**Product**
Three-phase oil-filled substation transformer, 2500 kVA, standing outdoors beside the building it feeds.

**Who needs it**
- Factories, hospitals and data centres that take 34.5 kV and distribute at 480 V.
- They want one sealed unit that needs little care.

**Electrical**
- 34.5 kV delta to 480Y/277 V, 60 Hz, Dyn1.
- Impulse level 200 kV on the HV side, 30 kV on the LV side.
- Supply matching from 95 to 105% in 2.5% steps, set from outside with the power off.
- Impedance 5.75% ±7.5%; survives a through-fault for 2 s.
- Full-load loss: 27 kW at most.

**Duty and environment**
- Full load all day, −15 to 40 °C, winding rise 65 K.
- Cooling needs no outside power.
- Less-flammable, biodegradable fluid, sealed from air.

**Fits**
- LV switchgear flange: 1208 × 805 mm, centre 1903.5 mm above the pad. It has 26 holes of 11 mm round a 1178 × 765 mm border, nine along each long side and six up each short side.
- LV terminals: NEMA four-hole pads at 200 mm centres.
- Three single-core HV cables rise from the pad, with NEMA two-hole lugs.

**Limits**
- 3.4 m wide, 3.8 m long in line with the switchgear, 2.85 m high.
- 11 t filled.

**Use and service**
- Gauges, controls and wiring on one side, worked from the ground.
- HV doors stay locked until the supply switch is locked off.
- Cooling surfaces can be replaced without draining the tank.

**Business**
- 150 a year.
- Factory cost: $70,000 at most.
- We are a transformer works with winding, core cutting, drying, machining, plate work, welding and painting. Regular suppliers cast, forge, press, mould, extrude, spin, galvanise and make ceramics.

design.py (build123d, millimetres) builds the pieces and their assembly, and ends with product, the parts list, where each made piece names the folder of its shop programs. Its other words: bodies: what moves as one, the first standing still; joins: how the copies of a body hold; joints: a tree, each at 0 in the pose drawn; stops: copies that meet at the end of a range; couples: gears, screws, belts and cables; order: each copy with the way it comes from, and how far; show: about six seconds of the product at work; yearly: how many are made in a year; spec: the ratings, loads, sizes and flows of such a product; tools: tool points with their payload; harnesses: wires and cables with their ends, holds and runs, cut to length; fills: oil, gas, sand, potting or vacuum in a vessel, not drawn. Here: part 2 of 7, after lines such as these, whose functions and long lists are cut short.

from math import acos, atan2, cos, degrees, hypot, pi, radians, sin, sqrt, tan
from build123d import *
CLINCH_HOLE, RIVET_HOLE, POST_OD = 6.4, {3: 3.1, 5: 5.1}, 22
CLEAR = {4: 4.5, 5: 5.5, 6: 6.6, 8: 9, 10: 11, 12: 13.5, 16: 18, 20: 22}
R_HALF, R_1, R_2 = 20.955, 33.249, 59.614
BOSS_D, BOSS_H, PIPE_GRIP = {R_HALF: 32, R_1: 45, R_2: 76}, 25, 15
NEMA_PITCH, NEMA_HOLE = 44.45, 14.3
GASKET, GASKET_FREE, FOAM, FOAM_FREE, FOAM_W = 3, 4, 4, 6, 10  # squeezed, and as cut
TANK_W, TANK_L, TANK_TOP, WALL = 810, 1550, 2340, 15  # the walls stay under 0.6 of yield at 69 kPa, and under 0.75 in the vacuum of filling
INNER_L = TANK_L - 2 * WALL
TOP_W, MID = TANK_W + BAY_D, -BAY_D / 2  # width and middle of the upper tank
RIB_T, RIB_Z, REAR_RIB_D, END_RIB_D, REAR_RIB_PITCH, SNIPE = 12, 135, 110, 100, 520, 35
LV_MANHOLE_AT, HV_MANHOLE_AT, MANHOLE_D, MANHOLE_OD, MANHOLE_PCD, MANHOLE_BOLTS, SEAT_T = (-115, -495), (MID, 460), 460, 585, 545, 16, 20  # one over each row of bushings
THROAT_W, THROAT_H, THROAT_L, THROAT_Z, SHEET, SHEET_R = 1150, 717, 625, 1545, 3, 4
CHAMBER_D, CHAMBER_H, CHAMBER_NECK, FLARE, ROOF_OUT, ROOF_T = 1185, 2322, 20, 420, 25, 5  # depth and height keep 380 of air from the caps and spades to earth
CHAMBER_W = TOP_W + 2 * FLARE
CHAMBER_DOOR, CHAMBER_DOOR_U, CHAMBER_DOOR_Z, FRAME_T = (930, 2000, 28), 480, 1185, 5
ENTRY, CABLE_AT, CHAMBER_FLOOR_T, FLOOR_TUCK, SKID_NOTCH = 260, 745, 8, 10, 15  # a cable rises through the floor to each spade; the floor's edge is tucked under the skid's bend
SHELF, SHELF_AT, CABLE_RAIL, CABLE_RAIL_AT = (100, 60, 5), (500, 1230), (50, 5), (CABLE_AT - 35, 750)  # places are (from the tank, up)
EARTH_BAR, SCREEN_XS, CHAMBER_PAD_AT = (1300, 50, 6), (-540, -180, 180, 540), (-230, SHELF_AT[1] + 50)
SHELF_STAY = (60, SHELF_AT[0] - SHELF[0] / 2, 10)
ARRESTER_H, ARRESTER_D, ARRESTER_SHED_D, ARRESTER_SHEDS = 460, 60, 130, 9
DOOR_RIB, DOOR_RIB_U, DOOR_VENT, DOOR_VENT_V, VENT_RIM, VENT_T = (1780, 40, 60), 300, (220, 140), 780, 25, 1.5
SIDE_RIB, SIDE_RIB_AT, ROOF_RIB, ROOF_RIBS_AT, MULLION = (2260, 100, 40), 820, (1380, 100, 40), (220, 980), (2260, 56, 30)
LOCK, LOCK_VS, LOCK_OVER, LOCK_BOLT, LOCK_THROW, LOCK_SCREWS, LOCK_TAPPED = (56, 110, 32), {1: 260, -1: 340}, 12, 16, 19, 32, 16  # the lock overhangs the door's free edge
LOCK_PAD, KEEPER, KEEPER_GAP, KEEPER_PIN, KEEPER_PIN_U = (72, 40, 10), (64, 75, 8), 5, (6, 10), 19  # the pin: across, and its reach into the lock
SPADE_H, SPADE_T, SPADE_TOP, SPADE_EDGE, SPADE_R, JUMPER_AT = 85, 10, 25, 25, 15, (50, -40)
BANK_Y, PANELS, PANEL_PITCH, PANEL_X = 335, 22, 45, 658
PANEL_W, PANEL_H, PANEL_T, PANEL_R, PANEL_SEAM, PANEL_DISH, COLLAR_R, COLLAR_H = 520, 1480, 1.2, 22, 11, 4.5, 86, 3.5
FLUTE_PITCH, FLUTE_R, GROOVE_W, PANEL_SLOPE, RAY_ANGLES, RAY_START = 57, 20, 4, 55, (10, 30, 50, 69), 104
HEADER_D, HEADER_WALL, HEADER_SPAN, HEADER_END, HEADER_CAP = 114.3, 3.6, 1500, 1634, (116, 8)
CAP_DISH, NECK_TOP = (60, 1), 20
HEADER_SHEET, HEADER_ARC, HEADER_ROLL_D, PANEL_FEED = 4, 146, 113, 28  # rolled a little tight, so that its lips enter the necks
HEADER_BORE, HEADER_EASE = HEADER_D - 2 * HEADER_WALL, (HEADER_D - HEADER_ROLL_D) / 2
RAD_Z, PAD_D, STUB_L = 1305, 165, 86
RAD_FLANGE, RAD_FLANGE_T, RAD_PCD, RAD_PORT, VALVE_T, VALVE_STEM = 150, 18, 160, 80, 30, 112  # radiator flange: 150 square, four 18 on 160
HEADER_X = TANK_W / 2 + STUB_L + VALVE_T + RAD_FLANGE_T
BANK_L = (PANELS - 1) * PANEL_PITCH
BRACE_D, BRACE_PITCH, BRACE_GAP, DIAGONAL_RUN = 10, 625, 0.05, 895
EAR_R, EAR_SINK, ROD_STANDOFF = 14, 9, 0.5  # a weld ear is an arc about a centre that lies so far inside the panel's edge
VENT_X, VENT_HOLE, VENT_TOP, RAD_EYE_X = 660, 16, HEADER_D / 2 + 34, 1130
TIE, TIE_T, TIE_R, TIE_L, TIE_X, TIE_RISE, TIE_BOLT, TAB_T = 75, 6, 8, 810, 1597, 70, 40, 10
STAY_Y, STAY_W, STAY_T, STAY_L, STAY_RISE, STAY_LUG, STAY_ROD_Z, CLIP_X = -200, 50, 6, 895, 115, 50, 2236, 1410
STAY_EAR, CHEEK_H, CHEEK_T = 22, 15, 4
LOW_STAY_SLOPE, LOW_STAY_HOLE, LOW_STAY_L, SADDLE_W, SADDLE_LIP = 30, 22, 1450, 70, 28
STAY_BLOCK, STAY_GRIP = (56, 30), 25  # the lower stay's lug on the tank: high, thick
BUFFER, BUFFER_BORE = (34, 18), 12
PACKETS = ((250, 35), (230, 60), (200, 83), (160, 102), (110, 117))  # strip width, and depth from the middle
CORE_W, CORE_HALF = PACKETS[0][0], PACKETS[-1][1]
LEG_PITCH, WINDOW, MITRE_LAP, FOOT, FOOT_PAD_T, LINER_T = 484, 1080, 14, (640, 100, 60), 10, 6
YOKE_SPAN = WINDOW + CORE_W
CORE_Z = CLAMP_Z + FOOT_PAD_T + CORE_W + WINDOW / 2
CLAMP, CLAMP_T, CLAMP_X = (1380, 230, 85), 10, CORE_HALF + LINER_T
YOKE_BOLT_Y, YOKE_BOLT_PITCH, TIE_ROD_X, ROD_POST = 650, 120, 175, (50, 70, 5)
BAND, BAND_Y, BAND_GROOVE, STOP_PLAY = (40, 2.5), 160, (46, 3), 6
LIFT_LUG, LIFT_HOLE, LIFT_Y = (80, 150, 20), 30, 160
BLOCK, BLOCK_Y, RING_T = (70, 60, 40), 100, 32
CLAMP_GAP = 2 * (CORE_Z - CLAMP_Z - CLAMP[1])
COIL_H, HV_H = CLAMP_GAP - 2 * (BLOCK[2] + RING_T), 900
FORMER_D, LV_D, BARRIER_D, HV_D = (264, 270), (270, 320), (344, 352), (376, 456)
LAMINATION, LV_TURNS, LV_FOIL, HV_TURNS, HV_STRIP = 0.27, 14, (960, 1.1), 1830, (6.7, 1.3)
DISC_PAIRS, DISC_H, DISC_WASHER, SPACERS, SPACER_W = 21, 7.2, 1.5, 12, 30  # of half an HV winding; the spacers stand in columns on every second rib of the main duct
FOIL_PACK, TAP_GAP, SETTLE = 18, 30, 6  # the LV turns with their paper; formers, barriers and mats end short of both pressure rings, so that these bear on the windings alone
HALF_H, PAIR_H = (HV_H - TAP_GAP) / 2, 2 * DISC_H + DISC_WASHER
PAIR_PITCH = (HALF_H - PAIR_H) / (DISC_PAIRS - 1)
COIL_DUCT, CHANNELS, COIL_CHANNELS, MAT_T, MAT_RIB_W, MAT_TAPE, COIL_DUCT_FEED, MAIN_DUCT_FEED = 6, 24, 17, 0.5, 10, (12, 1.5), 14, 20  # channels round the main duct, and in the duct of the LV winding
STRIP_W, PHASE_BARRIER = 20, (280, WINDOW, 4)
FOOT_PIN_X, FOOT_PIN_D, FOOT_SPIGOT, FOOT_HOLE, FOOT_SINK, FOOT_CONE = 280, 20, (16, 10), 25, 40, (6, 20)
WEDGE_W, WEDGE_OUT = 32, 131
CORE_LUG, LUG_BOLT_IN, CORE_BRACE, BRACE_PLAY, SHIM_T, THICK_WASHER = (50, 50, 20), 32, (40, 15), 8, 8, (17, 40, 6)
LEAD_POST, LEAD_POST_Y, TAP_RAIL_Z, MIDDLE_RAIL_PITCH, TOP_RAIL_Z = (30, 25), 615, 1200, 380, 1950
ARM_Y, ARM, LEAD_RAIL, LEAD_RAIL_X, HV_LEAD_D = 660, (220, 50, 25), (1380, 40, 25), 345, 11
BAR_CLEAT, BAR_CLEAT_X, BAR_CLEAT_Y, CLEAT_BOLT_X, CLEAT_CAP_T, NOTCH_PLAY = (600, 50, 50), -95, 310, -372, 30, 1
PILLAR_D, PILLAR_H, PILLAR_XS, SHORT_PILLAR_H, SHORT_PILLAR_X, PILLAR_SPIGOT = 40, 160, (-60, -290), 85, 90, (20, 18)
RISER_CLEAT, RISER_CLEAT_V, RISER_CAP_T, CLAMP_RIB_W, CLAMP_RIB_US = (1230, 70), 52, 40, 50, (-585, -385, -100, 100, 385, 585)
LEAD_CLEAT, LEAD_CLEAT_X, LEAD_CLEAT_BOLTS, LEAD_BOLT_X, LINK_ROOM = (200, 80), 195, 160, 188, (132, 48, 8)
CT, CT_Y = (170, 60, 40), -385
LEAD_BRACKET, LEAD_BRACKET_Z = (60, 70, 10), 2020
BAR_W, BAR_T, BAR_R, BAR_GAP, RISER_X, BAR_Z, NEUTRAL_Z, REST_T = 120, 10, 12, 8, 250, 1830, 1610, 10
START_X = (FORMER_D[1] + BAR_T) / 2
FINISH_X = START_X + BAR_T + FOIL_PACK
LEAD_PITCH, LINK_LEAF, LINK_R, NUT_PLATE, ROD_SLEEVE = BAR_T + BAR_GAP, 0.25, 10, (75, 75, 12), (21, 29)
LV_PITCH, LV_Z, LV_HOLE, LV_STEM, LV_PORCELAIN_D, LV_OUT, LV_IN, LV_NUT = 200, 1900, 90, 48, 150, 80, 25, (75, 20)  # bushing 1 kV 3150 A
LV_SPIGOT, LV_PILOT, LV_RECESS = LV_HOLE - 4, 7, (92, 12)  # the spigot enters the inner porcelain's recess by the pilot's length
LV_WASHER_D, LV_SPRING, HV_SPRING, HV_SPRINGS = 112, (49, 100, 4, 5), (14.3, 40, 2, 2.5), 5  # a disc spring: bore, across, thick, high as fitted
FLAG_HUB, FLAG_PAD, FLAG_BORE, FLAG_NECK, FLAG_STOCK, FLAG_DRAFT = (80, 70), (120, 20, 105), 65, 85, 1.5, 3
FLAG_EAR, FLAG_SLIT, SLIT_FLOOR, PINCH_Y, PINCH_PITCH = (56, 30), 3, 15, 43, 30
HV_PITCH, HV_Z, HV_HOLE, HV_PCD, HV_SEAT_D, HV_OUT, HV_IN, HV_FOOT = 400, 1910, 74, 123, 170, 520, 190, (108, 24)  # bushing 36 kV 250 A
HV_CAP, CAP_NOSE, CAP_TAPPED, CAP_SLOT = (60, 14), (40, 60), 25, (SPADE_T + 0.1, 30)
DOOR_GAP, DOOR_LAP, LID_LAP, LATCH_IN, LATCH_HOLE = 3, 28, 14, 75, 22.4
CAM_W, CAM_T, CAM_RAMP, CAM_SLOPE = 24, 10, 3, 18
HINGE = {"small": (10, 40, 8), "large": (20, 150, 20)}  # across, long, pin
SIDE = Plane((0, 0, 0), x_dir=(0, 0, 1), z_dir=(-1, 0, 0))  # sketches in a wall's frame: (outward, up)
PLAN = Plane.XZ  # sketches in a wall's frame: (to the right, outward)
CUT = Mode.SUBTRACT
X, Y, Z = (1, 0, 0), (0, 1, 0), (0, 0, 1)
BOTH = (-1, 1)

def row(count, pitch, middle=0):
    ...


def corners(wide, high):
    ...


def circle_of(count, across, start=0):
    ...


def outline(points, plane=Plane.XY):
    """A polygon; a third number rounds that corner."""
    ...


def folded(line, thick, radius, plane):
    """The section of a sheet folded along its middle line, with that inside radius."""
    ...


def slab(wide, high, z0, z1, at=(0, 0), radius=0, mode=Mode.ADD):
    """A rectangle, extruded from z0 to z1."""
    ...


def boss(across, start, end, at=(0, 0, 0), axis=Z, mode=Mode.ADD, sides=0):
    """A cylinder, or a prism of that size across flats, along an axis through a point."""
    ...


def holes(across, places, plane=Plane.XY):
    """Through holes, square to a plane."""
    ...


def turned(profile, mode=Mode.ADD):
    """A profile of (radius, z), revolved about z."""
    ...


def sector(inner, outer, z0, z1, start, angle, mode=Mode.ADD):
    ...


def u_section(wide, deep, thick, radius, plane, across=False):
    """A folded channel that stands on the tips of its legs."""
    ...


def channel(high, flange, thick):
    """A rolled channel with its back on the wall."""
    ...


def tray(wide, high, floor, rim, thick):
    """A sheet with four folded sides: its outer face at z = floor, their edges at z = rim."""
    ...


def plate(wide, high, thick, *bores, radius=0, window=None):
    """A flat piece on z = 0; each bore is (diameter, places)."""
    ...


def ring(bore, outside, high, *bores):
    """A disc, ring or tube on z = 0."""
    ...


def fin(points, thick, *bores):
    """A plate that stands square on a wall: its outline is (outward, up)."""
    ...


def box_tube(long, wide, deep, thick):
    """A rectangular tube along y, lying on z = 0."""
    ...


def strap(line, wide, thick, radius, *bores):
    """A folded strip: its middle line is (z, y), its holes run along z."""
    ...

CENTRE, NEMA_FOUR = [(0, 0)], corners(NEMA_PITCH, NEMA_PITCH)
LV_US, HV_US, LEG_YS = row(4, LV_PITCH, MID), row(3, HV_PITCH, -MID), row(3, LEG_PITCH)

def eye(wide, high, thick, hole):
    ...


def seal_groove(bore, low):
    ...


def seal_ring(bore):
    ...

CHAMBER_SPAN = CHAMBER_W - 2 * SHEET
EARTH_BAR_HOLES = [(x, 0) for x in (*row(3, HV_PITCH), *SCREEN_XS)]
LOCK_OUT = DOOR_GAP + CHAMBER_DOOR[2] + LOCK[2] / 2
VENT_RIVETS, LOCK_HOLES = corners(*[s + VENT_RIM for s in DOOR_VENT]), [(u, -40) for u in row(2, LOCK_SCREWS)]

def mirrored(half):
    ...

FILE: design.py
def make_chamber_frame():
    with BuildPart() as frame:
        slab(CHAMBER_W, CHAMBER_H, -FRAME_T, 0, (0, CHAMBER_H / 2))
        for s in BOTH:
            slab(*opening(CHAMBER_DOOR, DOOR_LAP), -FRAME_T, 0, (s * CHAMBER_DOOR_U, CHAMBER_DOOR_Z), radius=10, mode=CUT)
    return frame.part


def door(wide, high, deep, thick, latch=1):
    """A pan with its rim on z = 0, and its latch at the right (1) or left (-1)."""
    with BuildPart() as pan:
        tray(wide, high, deep, 0, thick)
        if latch:
            holes(LATCH_HOLE, [(latch * (wide / 2 - LATCH_IN), 0)])
    return pan.part


def opening(size, lap):
    return [s - 2 * lap for s in size[:2]]


def door_collar(size, lap, thick):
    """Half the upstand round an opening: it sheds rain, and its edge presses into the door's seal."""
    u, v = [(s + thick) / 2 for s in opening(size, lap)]
    with BuildPart() as collar:
        extrude(folded([(0, -v), (u, -v), (u, v), (0, v)], thick, SHEET_R, Plane.XY), DOOR_GAP + size[2] - thick - FOAM)
    return collar.part


def door_seal(size, lap, thick):
    middle = [s + thick for s in opening(size, lap)]
    return plate(*[s + FOAM_W for s in middle], FOAM_FREE, radius=FOAM_W, window=[s - FOAM_W for s in middle])


def lock_place(hand):
    """On a door that is hinged at its left (1) or right (-1); the bolt points at the free edge."""
    return Pos(hand * ((CHAMBER_DOOR[0] - LOCK[1]) / 2 + LOCK_OVER), LOCK_VS[hand]) * Rot(0, 0, -90 * hand)


def chamber_door(hand):
    """Hinged at its left (1) or right (-1), with two vents and the holes of the key interlock."""
    with BuildPart() as pan:
        add(door(*CHAMBER_DOOR, SHEET, latch=hand))
        holes(CLEAR[8], LOCK_HOLES, Plane(lock_place(hand)))
        for s in BOTH:
            slab(*DOOR_VENT, 0, CHAMBER_DOOR[2], (0, s * DOOR_VENT_V), radius=6, mode=CUT)
            holes(RIVET_HOLE[5], [(u, v + s * DOOR_VENT_V) for u, v in VENT_RIVETS])
    return pan.part


def make_chamber_door():
    return chamber_door(1)


def make_right_chamber_door():
    return chamber_door(-1)


def sheet_rib(long, wide, deep):
    with BuildPart() as piece:
        extrude(u_section(wide, deep, SHEET, SHEET, PLAN), long / 2, both=True)
    return piece.part


def make_door_rib():
    """Spreads the latch's pull along the door's free edge."""
    return box_tube(*DOOR_RIB, SHEET)


def make_side_rib():
    return sheet_rib(*SIDE_RIB)


def make_roof_rib():
    return sheet_rib(*ROOF_RIB)


def make_mullion():
    """Backs the frame between the doors, where both latches pull."""
    return sheet_rib(*MULLION)


def make_door_vent():
    """Four hoods that open downward."""
    wide, high = DOOR_VENT
    with BuildPart() as vent:
        add(plate(wide + 2 * VENT_RIM, high + 2 * VENT_RIM, VENT_T, (RIVET_HOLE[5], VENT_RIVETS), radius=6))
        for v in row(4, high / 4, -12):
            extrude(outline([(0, v), (13, v), (VENT_T, v + 27), (0, v + 27)], SIDE), wide / 2 - 10, both=True)
            extrude(outline([(0, v), (11.4, v), (0, v + 25)], SIDE), wide / 2 - 11.5, both=True, mode=CUT)
    return vent.part


def make_lock_pad():
    return plate(*LOCK_PAD, (CLEAR[8], [(u, 0) for u, _ in LOCK_HOLES]))


def make_lock_keeper():
    """Its origin lies on the bolt's axis."""
    wide, deep, thick = KEEPER
    with BuildPart() as keeper:
        extrude(outline([(-wide / 2, LOCK_OUT), (-wide / 2, LOCK_OUT - deep, 12), (wide / 2, LOCK_OUT - deep, 12), (wide / 2, LOCK_OUT)]), thick)
        holes(LOCK_BOLT + 2, CENTRE)
        holes(KEEPER_PIN[0], [(KEEPER_PIN_U, 0)])
    return keeper.part


def make_keeper_pin():
    """Enters the lock as the door shuts, and frees its bolt."""
    return ring(0, KEEPER_PIN[0], KEEPER[2] + KEEPER_GAP + KEEPER_PIN[1])


def make_interlock():
    """Screwed on from inside the door. Its key, which also unlocks the supply switch, comes out only when the bolt is thrown, and a catch blocks the bolt until the keeper's pin lies in the slot."""
    wide, high, deep = LOCK
    with BuildPart() as body:
        slab(wide, high, 0, deep, radius=3)
        boss(26, deep, deep + 8, (0, -20))
        slab(2.5, 12, deep + 2, deep + 8, (0, -20), mode=CUT)
        for at in LOCK_HOLES:
            boss(8, 0, LOCK_TAPPED, at, mode=CUT)
        slab(KEEPER_PIN[0] + 3, 2 * KEEPER_PIN[1] + 4, 0, (deep + KEEPER_PIN[0]) / 2 + 1, (KEEPER_PIN_U, high / 2), mode=CUT)
        boss(LOCK_BOLT + 0.1, 0, high, (0, 0, deep / 2), Y, CUT)
        boss(LOCK_BOLT + 4.1, -LOCK_THROW, 10, (0, 0, deep / 2), Y, CUT)
    return body.part


def make_interlock_bolt():
    with BuildPart() as bolt:
        boss(LOCK_BOLT, 0, LOCK[1] / 2 + KEEPER_GAP + KEEPER[2] + 2, (0, 0, LOCK[2] / 2), Y)
        chamfer(bolt.edges().sort_by(Axis.Y)[-1], 2)
        boss(LOCK_BOLT + 4, 0, 10, (0, 0, LOCK[2] / 2), Y)
    return bolt.part


def make_arrester_shelf():
    wide, deep, thick = SHELF
    with BuildPart() as shelf:
        extrude(u_section(wide, deep, thick, thick, SIDE, across=True), CHAMBER_SPAN / 2, both=True)
        holes(CLEAR[12], EARTH_BAR_HOLES)
    return shelf.part


def make_shelf_stay():
    """Ties the shelf back to the tank, and carries the earth bar's lead."""
    return plate(*SHELF_STAY)


def make_earth_bar():
    """The arresters stand on it; its bolts take the screens of the three cables and the lead to the tank."""
    return plate(*EARTH_BAR, (CLEAR[12], EARTH_BAR_HOLES))


def make_arrester():
    """Metal oxide discs in silicone sheds, with an M12 stud at each end."""
    core, rim = ARRESTER_D / 2, ARRESTER_SHED_D / 2
    sheds = [p for z in row(ARRESTER_SHEDS, 45, ARRESTER_H / 2) for p in ((core, z), (rim, z - 6), (rim, z - 3), (core, z + 9))]
    with BuildPart() as body:
        turned([(0, -32), (6, -32), (6, 0), (22, 0), (22, 15), (core, 15), *sheds, (core, ARRESTER_H, 8), (6, ARRESTER_H), (6, ARRESTER_H + 25), (0, ARRESTER_H + 25)])
    return body.part


def angle_section(leg, thick):
    return outline([(0, 0), (leg, 0), (leg, thick), (thick, thick), (thick, leg), (0, leg)], SIDE)


def make_cable_rail():
    """Takes a cleat for each incoming cable."""
    with BuildPart() as rail:
        extrude(angle_section(*CABLE_RAIL), CHAMBER_SPAN / 2, both=True)
        holes(CLEAR[10], [(u, 28) for phase in row(3, HV_PITCH) for u in row(2, 80, phase)])
    return rail.part


def make_chamber_collar():
    return door_collar(CHAMBER_DOOR, DOOR_LAP, SHEET)


def make_chamber_seal():
    return door_seal(CHAMBER_DOOR, DOOR_LAP, SHEET)


# ---------------------------------------------------------------- Door hardware


def make_hinge_post(kind, stand):
    """The pin half of a weld-on lift-off hinge: its axis is z, and the frame lies at y = stand."""
    across, long, pin = HINGE[kind]
    with BuildPart() as half:
        boss(across, -long / 2, 0)
        slab(across / 2, stand, -long / 2, 0, (0, stand / 2))
        boss(across / 2, 0, pin)
    return half.part


def make_hinge_leaf(kind):
    """The moving half: the door lies toward +x."""
    across, long, pin = HINGE[kind]
    with BuildPart() as leaf:
        boss(across, 0, long / 2)
        slab(across / 2 + 1, 0.75 * across, 1, long / 2, (across / 4 + 0.5, 0))
        boss(across / 2 + 0.1, 0, pin + 1, mode=CUT)
    return leaf.part


def make_latch_body():
    """The housing of a quarter-turn latch, M22 x 1.5."""
    with BuildPart() as body:
        turned([(6, 8), (17, 8), (20, 0), (11, 0), (11, -16), (6, -16)])
        sector(8, 12, 8, 11, 0, 45)
    return body.part


def make_latch_handle(grip):
    """Handle and spindle; the cam sits that far behind the door's face."""
    with BuildPart() as handle:
        turned([(0, 42), (13, 42, 4), (13, 8), (5.95, 8), (5.95, -16), (9, -16), (9, -grip), (0, -grip)])
        sector(7.5, 14, 8, 11.2, -90, 135, mode=CUT)
        extrude(outline([(24, 0), (38, 0), (44, -30, 60), (44, -113, 4), (35, -113, 4), (35, -32, 40)], SIDE), 6, both=True)
        slab(8, 8, 0.5 - grip - CAM_T, -grip)
        boss(6, -grip - CAM_T, 5 - grip, mode=CUT)
    return handle.part


def ramped(tail, reach, wide, thick, ramp):
    """A tongue along x, below z = 0; a ramp along each edge draws the door onto its seal."""
    run = ramp / tan(radians(CAM_SLOPE))
    slab(reach + tail, wide, -thick, 0, ((reach - tail) / 2, 0), radius=wide / 3)
    for s in BOTH:
        extrude(outline([(0, s * wide / 2), (-ramp, s * wide / 2), (0, s * (wide / 2 - run))], SIDE), reach, both=True, mode=CUT)


def make_latch_cam():
    with BuildPart() as cam:
        ramped(CAM_W / 2, LATCH_IN - DOOR_LAP + 11, CAM_W, CAM_T, CAM_RAMP)
        slab(8.2, 8.2, -CAM_T, 0, mode=CUT)
    return cam.part


# ---------------------------------------------------------------- Radiators

PANEL_XS = row(PANELS, PANEL_PITCH, PANEL_X + BANK_L / 2)
RAD_HOLES = circle_of(4, RAD_PCD, 45)
BRACE_US = row(2, PANEL_W + BRACE_D + 2 * ROD_STANDOFF)
BRACES = [(u, v) for u in BRACE_US for v in row(3, BRACE_PITCH)]
TIE_V = HEADER_SPAN / 2 + TIE_RISE
TIE_HEEL = TIE_T + TIE_R  # the middle of the tie angle's bend, through which the lower stay passes
LOW_STAY = Pos(0, TIE_HEEL, TIE_HEEL) * Rot(-LOW_STAY_SLOPE, 0, 0)  # in the tie angle's frame; z runs along the rod
SADDLE_OUT, LOW_ROD_OUT = 53, 112


def trough(*places):
    """A pressed groove with sloping sides and round ends, through places on the panel."""
    with BuildPart() as groove:
        with BuildSketch():
            with BuildLine():
                FilletPolyline(*places, radius=FLUTE_R)
                offset(amount=GROOVE_W / 2)
            make_face()
        extrude(amount=PANEL_DISH + 0.5)
        draft(groove.faces().filter_by(Plane.XY, reverse=True), Plane.XY, -PANEL_SLOPE)
    return groove.part


def panel_form(skin=0):
    """The wetted face of a panel half, or the outer one of that skin, as a block below it. The flutes fan out round the two necks, in which the headers lie."""
    grooves = []
    for k, angle in enumerate(map(radians, RAY_ANGLES)):
        u = (k + 0.5) * FLUTE_PITCH
        ray = [(RAY_START * sin(angle), HEADER_SPAN / 2 - RAY_START * cos(angle)), (u, HEADER_SPAN / 2 - u / tan(angle))]
        grooves += [trough(*[(hand * x, s * y) for s in BOTH for x, y in ray[::-s]]) for hand in BOTH]
    with BuildPart() as form:
        slab(PANEL_W + 40, HEADER_SPAN + 2 * COLLAR_R, -10, 0)
        with BuildSketch():
            RectangleRounded(PANEL_W - 2 * PANEL_SEAM, PANEL_H - 2 * PANEL_SEAM, PANEL_R - 8)
        extrude(amount=PANEL_DISH, taper=PANEL_SLOPE)
        for v in row(2, HEADER_SPAN):
            with BuildSketch(Plane.XY.offset(PANEL_DISH)) as collar:
                with Locations((0, v)):
                    Circle(COLLAR_R)
                Rectangle(PANEL_W, PANEL_H - 2 * PANEL_SEAM - 16, mode=Mode.INTERSECT)
                fillet(collar.vertices(), 9)
            extrude(amount=COLLAR_H, taper=PANEL_SLOPE)
        add(grooves, mode=CUT)
        for v in row(2, HEADER_SPAN):
            boss(HEADER_D + 2 * skin, 0, NECK_TOP + 4, (0, v))
    return Pos(0, 0, skin) * form.part


def make_panel_half():
    """The level rods lie outside the edge and are welded to ears, so the seam keeps its whole land."""
    with BuildPart() as half:
        add(panel_form(PANEL_T))
        with BuildSketch(Plane.XY.offset(-1)):
            RectangleRounded(PANEL_W, PANEL_H, PANEL_R)
            with GridLocations(PANEL_W - 2 * EAR_SINK, BRACE_PITCH, 2, 3):
                Circle(EAR_R)  # each ear has the outline of its weld
            with Locations(*BRACES):
                Circle(BRACE_D / 2 + BRACE_GAP, mode=CUT)
        extrude(amount=NECK_TOP + 1, mode=Mode.INTERSECT)
        add(panel_form(), mode=CUT)
    return half.part


def half_pipe():
    """The rolls leave a flat lip at each edge; the lips of two halves form the vee for their weld."""
    inner, outer, long, wrap = HEADER_ROLL_D / 2 - HEADER_SHEET, HEADER_ROLL_D / 2, HEADER_END - HEADER_X, radians(HEADER_ARC / 2)
    lip = (inner * cos(wrap) + HEADER_EASE) / sin(wrap)
    with BuildPart() as half:
        sector(inner, outer, 0, long, 90 - HEADER_ARC / 2, HEADER_ARC)
        for s in BOTH:
            extrude(outline([(inner, 0), (outer, 0), (outer, s * lip), (inner, s * lip)], Plane.XY.rotated((0, 0, 90 + s * HEADER_ARC / 2))), long, dir=Z)
    return Pos(0, HEADER_EASE) * half.part


def make_header():
    """The half that lies in the panels' necks. While it is open, the rim of each slot is welded to its panel from inside."""
    with BuildPart() as header:
        add(Rot(0, 0, 180) * half_pipe())
        for x in PANEL_XS:
            sector(HEADER_D / 4, HEADER_D, *row(2, PANEL_FEED, x - HEADER_X), 270 - HEADER_ARC / 2, HEADER_ARC, CUT)
    return header.part


def make_header_cover():
    """Shuts a header with a seam along each side, clear of the panels; it has the vent or drain."""
    with BuildPart() as cover:
        add(half_pipe())
        boss(VENT_HOLE, 0, HEADER_D, (0, 0, VENT_X - HEADER_X), Y, CUT)
    return cover.part


def make_header_cap():
    with BuildPart() as cap:
        boss(HEADER_CAP[0], 0, HEADER_CAP[1])
        chamfer(cap.edges().sort_by(Axis.Z)[-1], 2)
        boss(CAP_DISH[0], HEADER_CAP[1] - CAP_DISH[1], HEADER_CAP[1], mode=CUT)
    return cap.part


def radiator_square(thick, hole):
    return plate(RAD_FLANGE, RAD_FLANGE, thick, (RAD_PORT, CENTRE), (hole, RAD_HOLES), radius=14)


def make_radiator_flange():
    with BuildPart() as flange:
        add(radiator_square(RAD_FLANGE_T, CLEAR[16]))
        seal_groove(RAD_PORT, 0)
    return flange.part


def make_radiator_gasket():
    return seal_ring(RAD_PORT - 2)  # stretched onto the land, so that it stays in its upright groove


def make_radiator_pad():
    return ring(HEADER_BORE, PAD_D, RIB_T)


def make_radiator_stub():
    return ring(HEADER_BORE, HEADER_D, STUB_L - RIB_T)


def make_vent_boss():
    """Rp 1/2, saddled on the header, whose axis is y."""
    with BuildPart() as vent:
        add(ring(R_HALF, BOSS_D[R_HALF], VENT_TOP))
        holes(HEADER_D, CENTRE, PLAN)
    return vent.part


def make_plug(size, flats):
    with BuildPart() as plug:
        boss(size, -PIPE_GRIP, 0)
        boss(flats * 1.2, 0, 3)
        boss(flats, 3, 15, sides=6)
    return plug.part


def make_header_tab():
    with BuildPart() as tab:
        extrude(outline([(-25, 0), (25, 0), (25, TIE_RISE + TIE_BOLT + 22, 8), (-25, TIE_RISE + TIE_BOLT + 22, 8)]), -TAB_T)
        holes(HEADER_D, CENTRE)
        holes(CLEAR[12], [(0, TIE_RISE + TIE_BOLT)])
    return tab.part


def make_radiator_eye():
    return eye(62, 78, TAB_T, 24)


def make_brace_rod():
    return ring(0, BRACE_D, BANK_L + 6)


DIAGONAL = Vector(0, BRACE_PITCH, -DIAGONAL_RUN / 2)


def make_diagonal_rod():
    """Half a diagonal, mitred between two level rods."""
    with BuildPart() as rod:
        boss(BRACE_D, -DIAGONAL.length / 2, DIAGONAL.length / 2)
        Box(50, BRACE_PITCH - BRACE_D, 2 * BANK_L, rotation=(-DIAGONAL_TURN, 0, 0), mode=Mode.INTERSECT)
    return rod.part


DIAGONAL_TURN = -degrees(atan2(DIAGONAL.Y, DIAGONAL.Z))


def tie_angle_blank():
    with BuildPart() as tie:
        extrude(folded([(TIE, TIE_T / 2), (TIE_T / 2, TIE_T / 2), (TIE_T / 2, TIE)], TIE_T, TIE_R, SIDE), TIE_L / 2, both=True)
        fillet(tie.edges().filter_by(Axis.Z).group_by(Axis.Y)[-1] + tie.edges().filter_by(Axis.Y).group_by(Axis.Z)[-1], 8)
        holes(CLEAR[12], [(s * BANK_Y, TIE_BOLT) for s in BOTH])
    return tie.part


def make_tie_angle():
    with BuildPart() as tie:
        add(tie_angle_blank())
        holes(LOW_STAY_HOLE, CENTRE, Plane(LOW_STAY))
    return tie.part


STAY_FOOT = STAY_LUG + STAY_RISE + 32


def make_stay_pad():
    return plate(STAY_W + 10, STAY_W, SEAT_T, (12, CENTRE))


def make_stay_bar():
    """Its foot lies on the pad; the tension rod runs along z."""
    w0, w1 = STAY_T / 2, STAY_L - STAY_T / 2
    line = [(w0, -STAY_FOOT - 20), (w0, -STAY_LUG - STAY_RISE), (w1, -STAY_LUG), (w1, STAY_EAR)]
    return strap(line, STAY_W, STAY_T, 8, (CLEAR[12], [(0, 0), (0, -STAY_FOOT)]))


def make_stay_cheek():
    """Makes a channel of the stay bar, and braces its ear."""
    low = -STAY_LUG - STAY_T / 2
    return fin([(0, low - STAY_RISE), (STAY_L, low, 14), (STAY_L, STAY_EAR), (STAY_L - 14, STAY_EAR, 8), (STAY_L - 48, low + CHEEK_H, 12), (0, low - STAY_RISE + CHEEK_H)], CHEEK_T)


def make_upper_stay_hook():
    """Hooks over the upper tie angle."""
    level, reach = RAD_Z + TIE_V + TIE + STAY_T / 2 - STAY_ROD_Z, TIE_X + TIE_T - CLIP_X + STAY_T / 2 + 8
    return strap([(STAY_T / 2, STAY_EAR), (STAY_T / 2, level), (reach, level), (reach, level - 32)], STAY_W, STAY_T, 8, (CLEAR[12], CENTRE))


def make_lower_stay_hook():
    """Bears on both edges of the lower tie angle, in whose frame it is drawn; its middle is square to the rod."""
    lip, slope = TIE + STAY_T / 2, radians(LOW_STAY_SLOPE)
    knee_v, knee_w = [TIE_HEEL + (SADDLE_OUT - (lip - TIE_HEEL) * a) / b for a, b in ((cos(slope), sin(slope)), (sin(slope), cos(slope)))]
    with BuildPart() as hook:
        add(strap([(lip, -SADDLE_LIP), (lip, knee_v), (knee_w, lip), (-TIE_T, lip)], SADDLE_W, STAY_T, 8))
        holes(CLEAR[12], CENTRE, Plane(LOW_STAY))
    return hook.part


def make_stay_lug():
    """Its origin is the mouth of the tapped hole, and z runs along the rod; the sloping back lies on the tank."""
    half, slope = STAY_BLOCK[0] / 2, radians(LOW_STAY_SLOPE)
    back = LOW_STAY_L - LOW_ROD_OUT - STAY_GRIP - (TIE_X + TIE_HEEL - TANK_W / 2) / cos(slope)
    with BuildPart() as lug:
        add(fin([(back - half * tan(slope), -half), (0, -half, 8), (0, half, 8), (back + half * tan(slope), half)], STAY_BLOCK[1]))
        boss(12, -STAY_GRIP - 10, 0, mode=CUT)
    return lug.part


def make_stay_buffer():
    return ring(BUFFER_BORE, *BUFFER)


def stop_lug(top, stem):
    sector(stem / 2 + 2, stem / 2 + 5, top, top + 3, 0, 45)


def lever_hub(top, stem):
    """Turns a quarter between the two faces of the stop lug."""
    boss(stem - 0.1, 0, top + 12)
    boss(stem + 12, top, top + 8)
    sector(stem / 2 + 1.5, stem, top, top + 3.2, -90, 135, mode=CUT)
    sector(stem - 1, stem + 7, top, top + 3.2, -90, 135, mode=CUT)


def make_butterfly_body():
    """Welded to its stub and tapped for the radiator's studs, so that a bank comes off a full tank. The stem is z, the flow runs along y."""
    with BuildPart() as body:
        with Locations(Plane.XZ.offset(-VALVE_T / 2)):
            add(radiator_square(VALVE_T, 16))  # radiator seat
        slab(60, VALVE_T, RAD_FLANGE / 2, VALVE_STEM, radius=6)
        boss(14, 0, VALVE_STEM, mode=CUT)
        stop_lug(VALVE_STEM, 14)
    return body.part


def make_butterfly_disc():
    with BuildPart() as disc:
        boss(RAD_PORT - 1, -3, 3, axis=X)
        lever_hub(VALVE_STEM, 14)
        slab(110, 22, VALVE_STEM + 4, VALVE_STEM + 8, (-45, 0), radius=6)
        slab(54, 4, VALVE_STEM - 18, VALVE_STEM + 4, (-67, 9))
        boss(8, 0, 11, (-80, 0, VALVE_STEM - 7), Y, CUT)
    return disc.part


# ---------------------------------------------------------------- Core and coils

YOKE_BOLTS = corners(2 * YOKE_BOLT_Y, YOKE_BOLT_PITCH)
CLAMP_TOP, LIFT_X = CORE_Z + CLAMP_GAP / 2 + CLAMP[1], -MID  # the lifting lugs of one side stand midway between two LV bars
BRACE_RUN, LUG_HOLE = INNER_L / 2 - LUG_BOLT_IN - ARM_Y, [(0, CORE_LUG[1] / 2 - LUG_BOLT_IN)]
LOW_RAIL_Z, RAIL_Z = row(2, CLAMP_GAP + 2 * CLAMP_T - LEAD_RAIL[2], CORE_Z)
MIDDLE_RAIL_ZS = row(2, MIDDLE_RAIL_PITCH, CORE_Z)
RAIL_LEVELS = {1: (LOW_RAIL_Z, *MIDDLE_RAIL_ZS, RAIL_Z, TOP_RAIL_Z), -1: (LOW_RAIL_Z, TAP_RAIL_Z, RAIL_Z)}  # toward the radiators, and toward the tap changer
TUBE_H, COIL_NOSE = COIL_H - 2 * SETTLE, (FINISH_X + BAR_T / 2, BAR_W / 2)  # the nose is the outer corner of the finish bar
NOSE_ANGLE = degrees(atan2(COIL_NOSE[1], COIL_NOSE[0]) + acos(LV_D[1] / 2 / hypot(*COIL_NOSE)))  # where the turns leave the round for the nose
STRIP_T = (LEG_PITCH - PHASE_BARRIER[2] - HV_D[1]) / 2
CLEAT_HOLES, CLEAT_NOTCHES = [(x, 0) for x in (CLEAT_BOLT_X, -TIE_ROD_X, TIE_ROD_X)], LV_US[1:3]
RISER_HOLES, RISER_OUT = [(u, 0) for u in CLAMP_RIB_US], RISER_X - BAR_T / 2 - CLAMP_X
LEAD_CLEAT_HOLES = [(u, LEAD_CLEAT_X - LEAD_BOLT_X) for u in row(2, LEAD_CLEAT_BOLTS)]


def core_bar(plane, centres, mitres):
    """Stepped packets along a plane's normal; the sheets lie square to x. mitres gives the outline in (y, z) with the joints shifted, so that legs and yokes overlap in turn."""
    packets = []
    for k, (wide, deep) in enumerate(PACKETS):
        with BuildPart() as packet:
            with BuildSketch(plane):
                Rectangle(2 * deep, wide)
                if k:
                    Rectangle(2 * PACKETS[k - 1][1], wide, mode=CUT)
            extrude(amount=(centres + wide) / 2, both=True)
            extrude(outline(mitres((-1) ** k * MITRE_LAP / 2), Plane.YZ), CORE_W, both=True, mode=Mode.INTERSECT)  # the lap changes sides at every second sheet, here at each packet
        packets += packet.solids()
    with BuildPart() as bar:
        add(packets)
    return bar.part


def make_outer_leg():
    half, end = CORE_W / 2, YOKE_SPAN / 2
    return core_bar(Plane.XY, YOKE_SPAN, lambda lap: [(y, s * (end + lap + y)) for s in BOTH for y in (s * half, -s * half)])


def make_middle_leg():
    half, end = CORE_W / 2, YOKE_SPAN / 2
    return core_bar(Plane.XY, YOKE_SPAN, lambda lap: [(y, s * (end + lap - abs(y))) for s in BOTH for y in (s * half, 0, -s * half)])


def make_yoke():
    half = CORE_W / 2
    return core_bar(Plane.XZ, 2 * LEG_PITCH, lambda lap: [(0, lap), *mirrored([(half + lap, -half), (LEG_PITCH - half - lap, -half), (LEG_PITCH + half - lap, half)])])


def make_yoke_clamp():
    long, high, flange = CLAMP
    with BuildPart() as clamp:
        extrude(channel(high, flange, CLAMP_T), long / 2, both=True)
        holes(CLEAR[20], YOKE_BOLTS)
        holes(CLEAR[20], [(u, TIE_ROD_X - CLAMP_X) for u in row(5, LEG_PITCH / 2)], PLAN)
        holes(CLEAR[12], [(s * u, TIE_ROD_X - CLAMP_X) for s in BOTH for u in (ARM_Y, BAR_CLEAT_Y)], PLAN)
        for u in row(2, LEAD_CLEAT_BOLTS, LEG_YS[0]):
            boss(10, 0, high, (u, 0, LEAD_BOLT_X - CLAMP_X), Y, CUT)
    return clamp.part


def make_clamp_rib():
    """Stands between the flanges of a clamp, at a coil block; beside the LV leads it takes a bolt of their cleat."""
    return plate(CLAMP_RIB_W, CLAMP[1] - 2 * CLAMP_T, CLAMP_T, (10, [(0, RISER_CLEAT_V)]))


def make_rod_post():
    """Stands between a clamp's flanges round a tie rod, and leads the rod's pull into the web."""
    return box_tube(CLAMP[1] - 2 * CLAMP_T, *ROD_POST)

def make_lifting_lug():
    """Welded to an upper clamp; its eye takes a 4.75 t shackle above the LV bars. Any two carry the core and coils."""
    return eye(*LIFT_LUG, LIFT_HOLE)


def make_lug_gusset():
    """Stands between a clamp's flanges under a lifting lug, and leads its pull into the web."""
    return plate(CLAMP_T, CLAMP[1] - 2 * CLAMP_T, CLAMP[2] - CLAMP_T)


def make_clamp_liner():
    """Grooved for the yoke bands."""
    with BuildPart() as liner:
        add(plate(*CLAMP[:2], LINER_T, (CLEAR[20], YOKE_BOLTS)))
        for s in BOTH:
            slab(BAND_GROOVE[0], CLAMP[1], LINER_T - BAND_GROOVE[1], LINER_T, (s * BAND_Y, 0), mode=CUT)
    return liner.part


def make_yoke_band():
    """Resin-glass tape, wound at 6 kN round a yoke on each side of the middle leg. The two press every packet of the centre mitre, as the studs do the outer ones."""
    quarter = [(deep, wide / 2) for wide, deep in PACKETS]
    hull = outline(mirrored(quarter + [(x, -z) for x, z in quarter[::-1]]))
    with BuildPart() as band:
        with BuildSketch():
            add(hull)
            offset(amount=BAND[1])
            add(hull, mode=CUT)
        extrude(amount=BAND[0] / 2, both=True)
    return band.part


def make_core_stop():
    """Sits on the yoke studs, against an outer leg. It is shorter than the stack is thick, so that the studs press the sheets alone."""
    return plate(2 * (YOKE_BOLT_Y - LEG_PITCH) - CORE_W, CLAMP[1] - 30, 2 * CORE_HALF - STOP_PLAY, (20.5, [(0, v) for v in row(2, YOKE_BOLT_PITCH)]))


def make_core_foot():
    """Countersunk from below, to clear the welds of the pins."""
    pins = [(s * FOOT_PIN_X, 0) for s in BOTH]
    with BuildPart() as foot:
        add(plate(*FOOT, (20, [(s * TIE_ROD_X, 0) for s in BOTH])))
        with Locations(-Plane.XY), Locations(*pins):
            CounterSinkHole(FOOT_HOLE / 2, FOOT_SINK / 2, counter_sink_angle=90)
    return foot.part


def make_foot_pad():
    """Stepped, so that it carries every packet of the lower yoke."""
    top = FOOT_PAD_T + (CORE_W - PACKETS[-1][0]) / 2
    with BuildPart() as pad:
        slab(2 * CORE_HALF, FOOT[1], 0, top)
        for wide, deep in PACKETS[:-1]:
            slab(2 * deep, FOOT[1], FOOT_PAD_T + (CORE_W - wide) / 2, top, mode=CUT)
    return pad.part


def make_coil_block():
    return plate(*BLOCK)


def coil_outline(across):
    """A layer outside the LV winding: round, with a flat nose toward +x where it is wound over the two lead bars."""
    half = LV_D[1] / 2
    x, y = half * cos(radians(NOSE_ANGLE)), half * sin(radians(NOSE_ANGLE))
    with BuildSketch() as sketch:
        with BuildLine():
            Polyline((x, -y), (COIL_NOSE[0], -COIL_NOSE[1]), COIL_NOSE, (x, y))
            ThreePointArc((x, y), (-half, 0), (x, -y))
        make_face()
        if across > LV_D[1]:
            offset(amount=across / 2 - half)
    return sketch.sketch


def layer(inner, outer, high):
    extrude(coil_outline(outer), high, dir=Z)
    extrude(coil_outline(inner), high, dir=Z, mode=CUT)


def coil_duct(high, mode=CUT, back=0):
    """In the middle of the LV winding's build, all round but for the nose."""
    (inner, outer), angle = row(2, COIL_DUCT, sum(LV_D) / 4), 360 * COIL_CHANNELS / CHANNELS
    sector(inner + back, outer, 0, high, 180 - angle / 2, angle, mode)


def lv_tape():
    """Binds the LV duct mat, below the foil's edge."""
    across = sum(LV_D) / 2 + COIL_DUCT
    return ring(across - 2 * MAT_TAPE[1], across, MAT_TAPE[0])


def mat_ribs(count, wide=MAT_RIB_W, every=1):
    """Leaves of a layer only its ribs."""
    with BuildSketch() as ribs, Locations(*[Rot(0, 0, angle) for angle in row(count, 360 / CHANNELS, 180)[::every]]), Locations((FORMER_D[1] / 2, 0)):
        Rectangle(HV_D[1] / 4, wide, align=(Align.MIN, Align.CENTER))
    extrude(ribs.sketch, TUBE_H, mode=Mode.INTERSECT)


def feed_holes(count, sizes):
    """One over each channel of a duct."""
    reach = lambda angle: sum(sizes) / 4 / cos(radians(max(0, NOSE_ANGLE - min(angle, 360 - angle))))
    return [Vector(reach(angle), 0).rotate(Axis.Z, angle) for angle in row(count, 360 / CHANNELS, 180)]


def make_pressure_ring():
    """Holes let the fluid into the ducts; a slot passes both LV leads, and opens the channels before them."""
    reach = COIL_NOSE[0] + (HV_D[0] - LV_D[1]) / 2 - COIL_DUCT
    with BuildPart() as piece:
        extrude(coil_outline(HV_D[1]), RING_T, dir=Z)
        holes(FORMER_D[0], CENTRE)
        holes(MAIN_DUCT_FEED, feed_holes(CHANNELS - 3, BARRIER_D))
        holes(COIL_DUCT_FEED, feed_holes(COIL_CHANNELS, LV_D))
        slab(reach, BAR_W + 10, 0, RING_T, (reach / 2, 0), radius=10, mode=CUT)
    return piece.part


def make_rod_sleeve():
    """Screens a tie rod from the HV windings."""
    return ring(*ROD_SLEEVE, CLAMP_GAP - 4)


def make_lv_former():
    return ring(*FORMER_D, TUBE_H)


def make_lv_winding():
    """The foil begins on one lead bar and ends under the other, and all its turns pass between the two. A duct lies behind the seventh turn."""
    with BuildPart() as winding:
        extrude(coil_outline(LV_D[1]), COIL_H, dir=Z)  # with its edge strips, and the pressboard fillets beside the bars
        holes(LV_D[0], CENTRE)
        slab(START_X + BAR_T / 2, BAR_W + 4, 0, COIL_H, ((START_X + BAR_T / 2) / 2, 0), radius=2, mode=CUT)
        slab(BAR_T, BAR_W, 0, COIL_H, (FINISH_X, 0), mode=CUT)
        coil_duct(COIL_H)
        add(Pos(0, 0, SETTLE) * lv_tape(), mode=CUT)
    return winding.part


def make_lv_duct_mat():
    """Pressboard ribs on a paper back, wound in to keep the winding's duct open."""
    with BuildPart() as mat:
        coil_duct(TUBE_H, Mode.ADD)
        mat_ribs(COIL_CHANNELS - 1)
        coil_duct(TUBE_H, Mode.ADD, COIL_DUCT - MAT_T)
        add(lv_tape())
    return mat.part


def main_mat(inner, outer, paper):
    """Pressboard ribs on a paper back, which lies on the barrier."""
    with BuildPart() as back:
        layer(paper, paper + 2 * MAT_T, TUBE_H)
    with BuildPart() as mat:
        layer(inner, outer, TUBE_H)
        mat_ribs(CHANNELS)
        add(back.part)
    return mat.part


def make_inner_duct_mat():
    return main_mat(LV_D[1], BARRIER_D[0], BARRIER_D[0] - 2 * MAT_T)


def make_outer_duct_mat():
    return main_mat(BARRIER_D[1], HV_D[0], BARRIER_D[1])


def make_barrier():
    with BuildPart() as barrier:
        layer(*BARRIER_D, TUBE_H)
    return barrier.part


def make_duct_strip():
    """Keeps a phase barrier off the HV winding."""
    return plate(STRIP_W, STRIP_T, TUBE_H)


def hv_ring(high):
    with BuildPart() as piece:
        layer(*HV_D, high)
    return piece.part


def make_hv_winding():
    """Half a phase: a continuous disc winding. Each pair of discs (43.6 turns, one tap step) begins and ends on the outside, where both ends and the taps leave. The fluid passes between the pairs."""
    pair = hv_ring(PAIR_H)
    with BuildPart() as winding:
        layer(HV_D[0] + 1, HV_D[1] - 1, HALF_H)
        mat_ribs(CHANNELS, SPACER_W, CHANNELS // SPACERS)  # with its pressboard spacers and washers, and without the crossovers
        with Locations(*[(0, 0, k * PAIR_PITCH) for k in range(DISC_PAIRS)]):
            add(pair)
    return winding.part


def make_tap_gap_ring():
    """Parts the two halves of an HV winding, and passes the clamping force on."""
    return hv_ring(TAP_GAP)


def make_hv_end_ring():
    return hv_ring((COIL_H - HV_H) / 2)


def make_phase_barrier():
    return plate(*PHASE_BARRIER)


def make_lead_arm():
    return plate(*ARM, (CLEAR[12], [(u, 0) for u in row(2, LEAD_RAIL_X - TIE_ROD_X)]))


def make_lead_rail():
    """The HV and tap leads are tied to it."""
    with BuildPart() as rail:
        add(plate(*LEAD_RAIL, (CLEAR[12], [(s * ARM_Y, 0) for s in BOTH])))
        holes(CLEAR[10], [(s * LEAD_POST_Y, LEAD_RAIL[2] / 2) for s in BOTH], PLAN)
    return rail.part


def lead_post(levels):
    """Joins the rails of one side to a ladder; y is the height above the floor."""
    wide, thick = LEAD_POST
    with BuildPart() as upright:
        slab(wide, levels[-1] - levels[0] + 2 * wide, -thick, 0, (0, (levels[0] + levels[-1]) / 2))
        holes(CLEAR[10], [(0, z) for z in levels])
    return upright.part


def make_line_post():
    return lead_post(RAIL_LEVELS[1])


def make_tap_post():
    return lead_post(RAIL_LEVELS[-1])


def pillar(high):
    with BuildPart() as piece:
        boss(PILLAR_D, 0, high)
        boss(PILLAR_SPIGOT[0] - 0.1, -PILLAR_SPIGOT[1], 0)
        chamfer(piece.edges().sort_by(Axis.Z)[0], 1)
    return piece.part


def make_cleat_pillar():
    """Carries the line lead of H1 over the LV bars."""
    return pillar(PILLAR_H)


def make_short_pillar():
    """Holds the line lead of H2 where it passes under that of H1."""
    return pillar(SHORT_PILLAR_H)


def notches(places, wide, top=CLEAT_CAP_T, deep=BAR_T):
    """In the upper face of a cleat or its cap, one for each bar."""
    for x in places:
        slab(BAR_W + NOTCH_PLAY, wide, top - deep, top, (x, 0), mode=CUT)


def make_yoke_packer():
    """Lets a bar cleat bear on the upper yoke, which the clamps grip from both sides."""
    return plate(2 * PACKETS[0][1], BAR_CLEAT[1], FOOT_PAD_T)


def make_bar_cleat():
    """Lies across both upper clamps, and holds the LV bars against the force of a short circuit."""
    with BuildPart() as cleat:
        slab(*BAR_CLEAT[:2], 0, BAR_CLEAT[2], (BAR_CLEAT_X, 0))
        holes(CLEAR[12], CLEAT_HOLES)
    return cleat.part


def make_bar_cleat_cap():
    with BuildPart() as cap:
        slab(*BAR_CLEAT[:2], 0, CLEAT_CAP_T, (BAR_CLEAT_X, 0))
        notches(CLEAT_NOTCHES, BAR_CLEAT[1])
        holes(CLEAR[12], CLEAT_HOLES)
        holes(PILLAR_SPIGOT[0], [(x, 0) for x in (*PILLAR_XS, SHORT_PILLAR_X)])
    return cap.part


def make_lead_cleat():
    """Bridges the neutral lead and its rest, and carries the near lead, which a fault drives away from the neutral."""
    with BuildPart() as cleat:
        add(plate(*LEAD_CLEAT, BAR_CLEAT[2], (CLEAR[10], LEAD_CLEAT_HOLES)))
        notches([0], LEAD_CLEAT[1], BAR_CLEAT[2], REST_T + BAR_T)
    return cleat.part


def make_lead_cleat_cap():
    """Holds the near lead down as far as its link."""
    with BuildPart() as cap:
        add(plate(*LEAD_CLEAT, CLEAT_CAP_T, (CLEAR[10], LEAD_CLEAT_HOLES)))
        notches([0], LEAD_CLEAT[1])
        slab(*LINK_ROOM[:2], 0, CLEAT_CAP_T, (0, LEAD_CLEAT[1] / 2), LINK_ROOM[2], CUT)
    return cap.part


def make_riser_cleat():
    """Lies between an upper clamp and the LV leads that rise beside it; its rebated end slides in behind the neutral lead."""
    thick, rebate = RISER_OUT - LEAD_PITCH - CLAMP[2], (RISER_CLEAT[0] + BAR_W + NOTCH_PLAY) / 2 - LEG_PITCH
    with BuildPart() as cleat:
        add(plate(*RISER_CLEAT, thick, (CLEAR[10], RISER_HOLES)))
        slab(rebate, RISER_CLEAT[1], thick - BAR_T, thick, ((rebate - RISER_CLEAT[0]) / 2, 0), mode=CUT)
    return cleat.part


def make_riser_spacer():
    """Parts the phase leads from the star leads."""
    return plate(*RISER_CLEAT, BAR_GAP, (CLEAR[10], RISER_HOLES))


def make_neutral_rest():
    """Carries the neutral lead across both upper clamps."""
    return plate(2 * (CLAMP_X + CLAMP[2] - BAR_GAP), BAR_W, REST_T)


def make_riser_cleat_cap():
    with BuildPart() as cap:
        add(plate(*RISER_CLEAT, RISER_CAP_T, (CLEAR[10], RISER_HOLES)))
        notches(LEG_YS, RISER_CLEAT[1], RISER_CAP_T, 2 * BAR_T)
    return cap.part


def make_face_wedge():
    """Driven in between a leg and its LV former."""
    return plate(WEDGE_OUT - CORE_HALF, WEDGE_W, COIL_H)


def make_edge_wedge():
    return plate(WEDGE_OUT - CORE_W / 2, WEDGE_W, COIL_H)


def make_core_lug():
    return plate(*CORE_LUG, (16, LUG_HOLE))


def make_brace_shim():
    """Picked at tanking, from none to 16 thick, to fill the gap between a lug and its brace."""
    return ring(THICK_WASHER[0], THICK_WASHER[1], SHIM_T)


def make_core_brace():
    """Stays an upper clamp at 45 degrees to a lug on the end wall, and holds the core down on its pins. It swings about its bolt until the slot lies over the lug's hole."""
    reach = hypot(BRACE_RUN, BRACE_RUN)
    with BuildPart() as brace:
        with BuildSketch():
            with Locations(((reach + BRACE_PLAY) / 2, 0)):
                SlotCenterToCenter(reach + BRACE_PLAY, CORE_BRACE[0])
            with Locations((reach, 0)):
                SlotCenterToCenter(2 * BRACE_PLAY, CLEAR[16], mode=CUT)
        extrude(amount=CORE_BRACE[1])
        holes(CLEAR[12], CENTRE)
    return brace.part


def make_current_transformer():
    """Slides over the bolted end of its bar once all brazing is done, and comes off there again."""
    with BuildPart() as body:
        slab(*CT[:2], -CT[2] / 2, CT[2] / 2, radius=14)
        slab(BAR_W + 1, BAR_T + 0.6, -CT[2], CT[2], (0, -0.3), mode=CUT)  # CT window for a bar 120 x 10
    return body.part


def make_lead_bracket():
    """Stands inside the bay wall; the leads of the current transformers are tied to it."""
    return plate(*LEAD_BRACKET)


COIL_TOP = CORE_Z + COIL_H / 2
LEAD_Z = COIL_TOP + RING_T + (BLOCK[2] - LEAD_PITCH) / 2
LAP_ZS = row(2, RISER_CLEAT[1], CLAMP_TOP - CLAMP[1] / 2 + RISER_CLEAT_V)  # the brazed laps lie in the riser cleat
BAR_HOLES = [(x, y + NEMA_PITCH / 2) for x, y in NEMA_FOUR]  # for a link, from the middle of a bar's end


def lv_lead(*line):
    """A bar through places (x, z); its origin is the top of its coil."""
    with BuildPart() as lead:
        extrude(folded([(x, z - COIL_TOP) for x, z in line], BAR_T, BAR_R, Plane.XZ), BAR_W / 2, both=True)
    return lead.part


def foil_lead(x, inset):
    """Welded to an end of the foil over its whole width and wound in; it passes under the clamp, and leaves the way free for the upper yoke."""
    return lv_lead((x, CORE_Z - LV_FOIL[0] / 2), (x, LEAD_Z + inset), (RISER_X - inset, LEAD_Z + inset), (RISER_X - inset, LAP_ZS[1]))


def make_star_lead():
    return foil_lead(START_X, LEAD_PITCH)


def make_finish_lead():
    return foil_lead(FINISH_X, 0)


def phase_lead(top, u):
    """Brazed to a finish lead once the yoke is clamped."""
    x, level = RISER_X + BAR_T, top - BAR_T / 2
    return lv_lead((x, LAP_ZS[0]), (x, level), (u - BAR_W / 2, level))


def link_end(bar, x=0, y=0):
    """A bar, drilled for a link round that place."""
    with BuildPart() as piece:
        add(bar)
        holes(NEMA_HOLE, [(x + u, y + v) for u, v in BAR_HOLES])  # NEMA four-hole pad
    return piece.part


def make_near_lead():
    return link_end(phase_lead(BAR_Z, LV_US[3]), LV_US[3])


def make_middle_lead():
    return phase_lead(BAR_Z - BAR_T, LV_US[2])


def make_far_lead():
    return phase_lead(BAR_Z - BAR_T, LV_US[1])


def make_neutral_lead():
    """Crosses over the yoke, under the phase bars."""
    x, under, top, step = RISER_X - LEAD_PITCH - BAR_T, CLAMP_TOP + REST_T + BAR_T / 2, BAR_Z - BAR_T / 2, LV_US[0] + BAR_W / 2 + 15
    return link_end(lv_lead((x, LAP_ZS[0]), (x, under), (step + top - under, under), (step, top), (LV_US[0] - BAR_W / 2, top)), LV_US[0])


def make_short_bar():
    return link_end(plate(BAR_W, LEG_PITCH + BAR_W, BAR_T), y=-LEG_PITCH / 2)


def make_long_bar():
    """Also joins the three star leads, where its holes lie in a brazed lap."""
    return link_end(plate(BAR_W, 2 * LEG_PITCH + BAR_W, BAR_T), y=-LEG_PITCH)


# ---------------------------------------------------------------- Bushings

LV_STACK = (GASKET + LV_OUT + GASKET + LV_NUT[1], WALL + GASKET + LV_IN + GASKET + LV_SPRING[3] + LV_NUT[1])  # to the flags, outward and inward
STEM_GRIP, HV_HOLES = FLAG_HUB[1] - 10, circle_of(4, HV_PCD, 45)
PAD_OUT, BAR_OUT = FLAG_HUB[1] + FLAG_PAD[2] - 16 - NEMA_PITCH / 2, TANK_L / 2 - LV_STACK[1] - LEG_PITCH  # from an inner flag's origin to its holes, and to the middle of its bar's end
FLAG_HOLES = [(u, PAD_OUT + w) for u, w in NEMA_FOUR]  # NEMA four-hole pad
PINCH_HOLES, EAR_YS = [(w, PINCH_Y) for w in row(2, PINCH_PITCH, STEM_GRIP / 2)], row(2, FLAG_EAR[1], PINCH_Y)
SPADE_ROOT, SPADE_OUT = CAP_NOSE[1] - CAP_SLOT[1], CABLE_AT - SEAT_T - HV_OUT - 2 * GASKET
SPADE_HOLES = [(SPADE_OUT, v) for v in row(2, NEMA_PITCH, SPADE_TOP - SPADE_H / 2)]  # NEMA two-hole pad


def make_lv_porcelain():
    """Its spigot passes the wall and centres the inner porcelain, but ends 5 short of it: the stem clamps the wall alone."""
    r, bore, spigot, end = LV_PORCELAIN_D / 2, LV_STEM / 2 + 1, LV_SPIGOT / 2, -WALL - 2 * GASKET - LV_PILOT
    with BuildPart() as body:
        turned([(bore, end), (spigot, end, 3), (spigot, 0), (r, 0), (r, 22, 6), (r - 22, 34, 6), (r - 22, 46, 4), (r - 4, 50, 4), (r - 4, 62, 4), (r - 24, LV_OUT, 5), (bore, LV_OUT)])
    return body.part
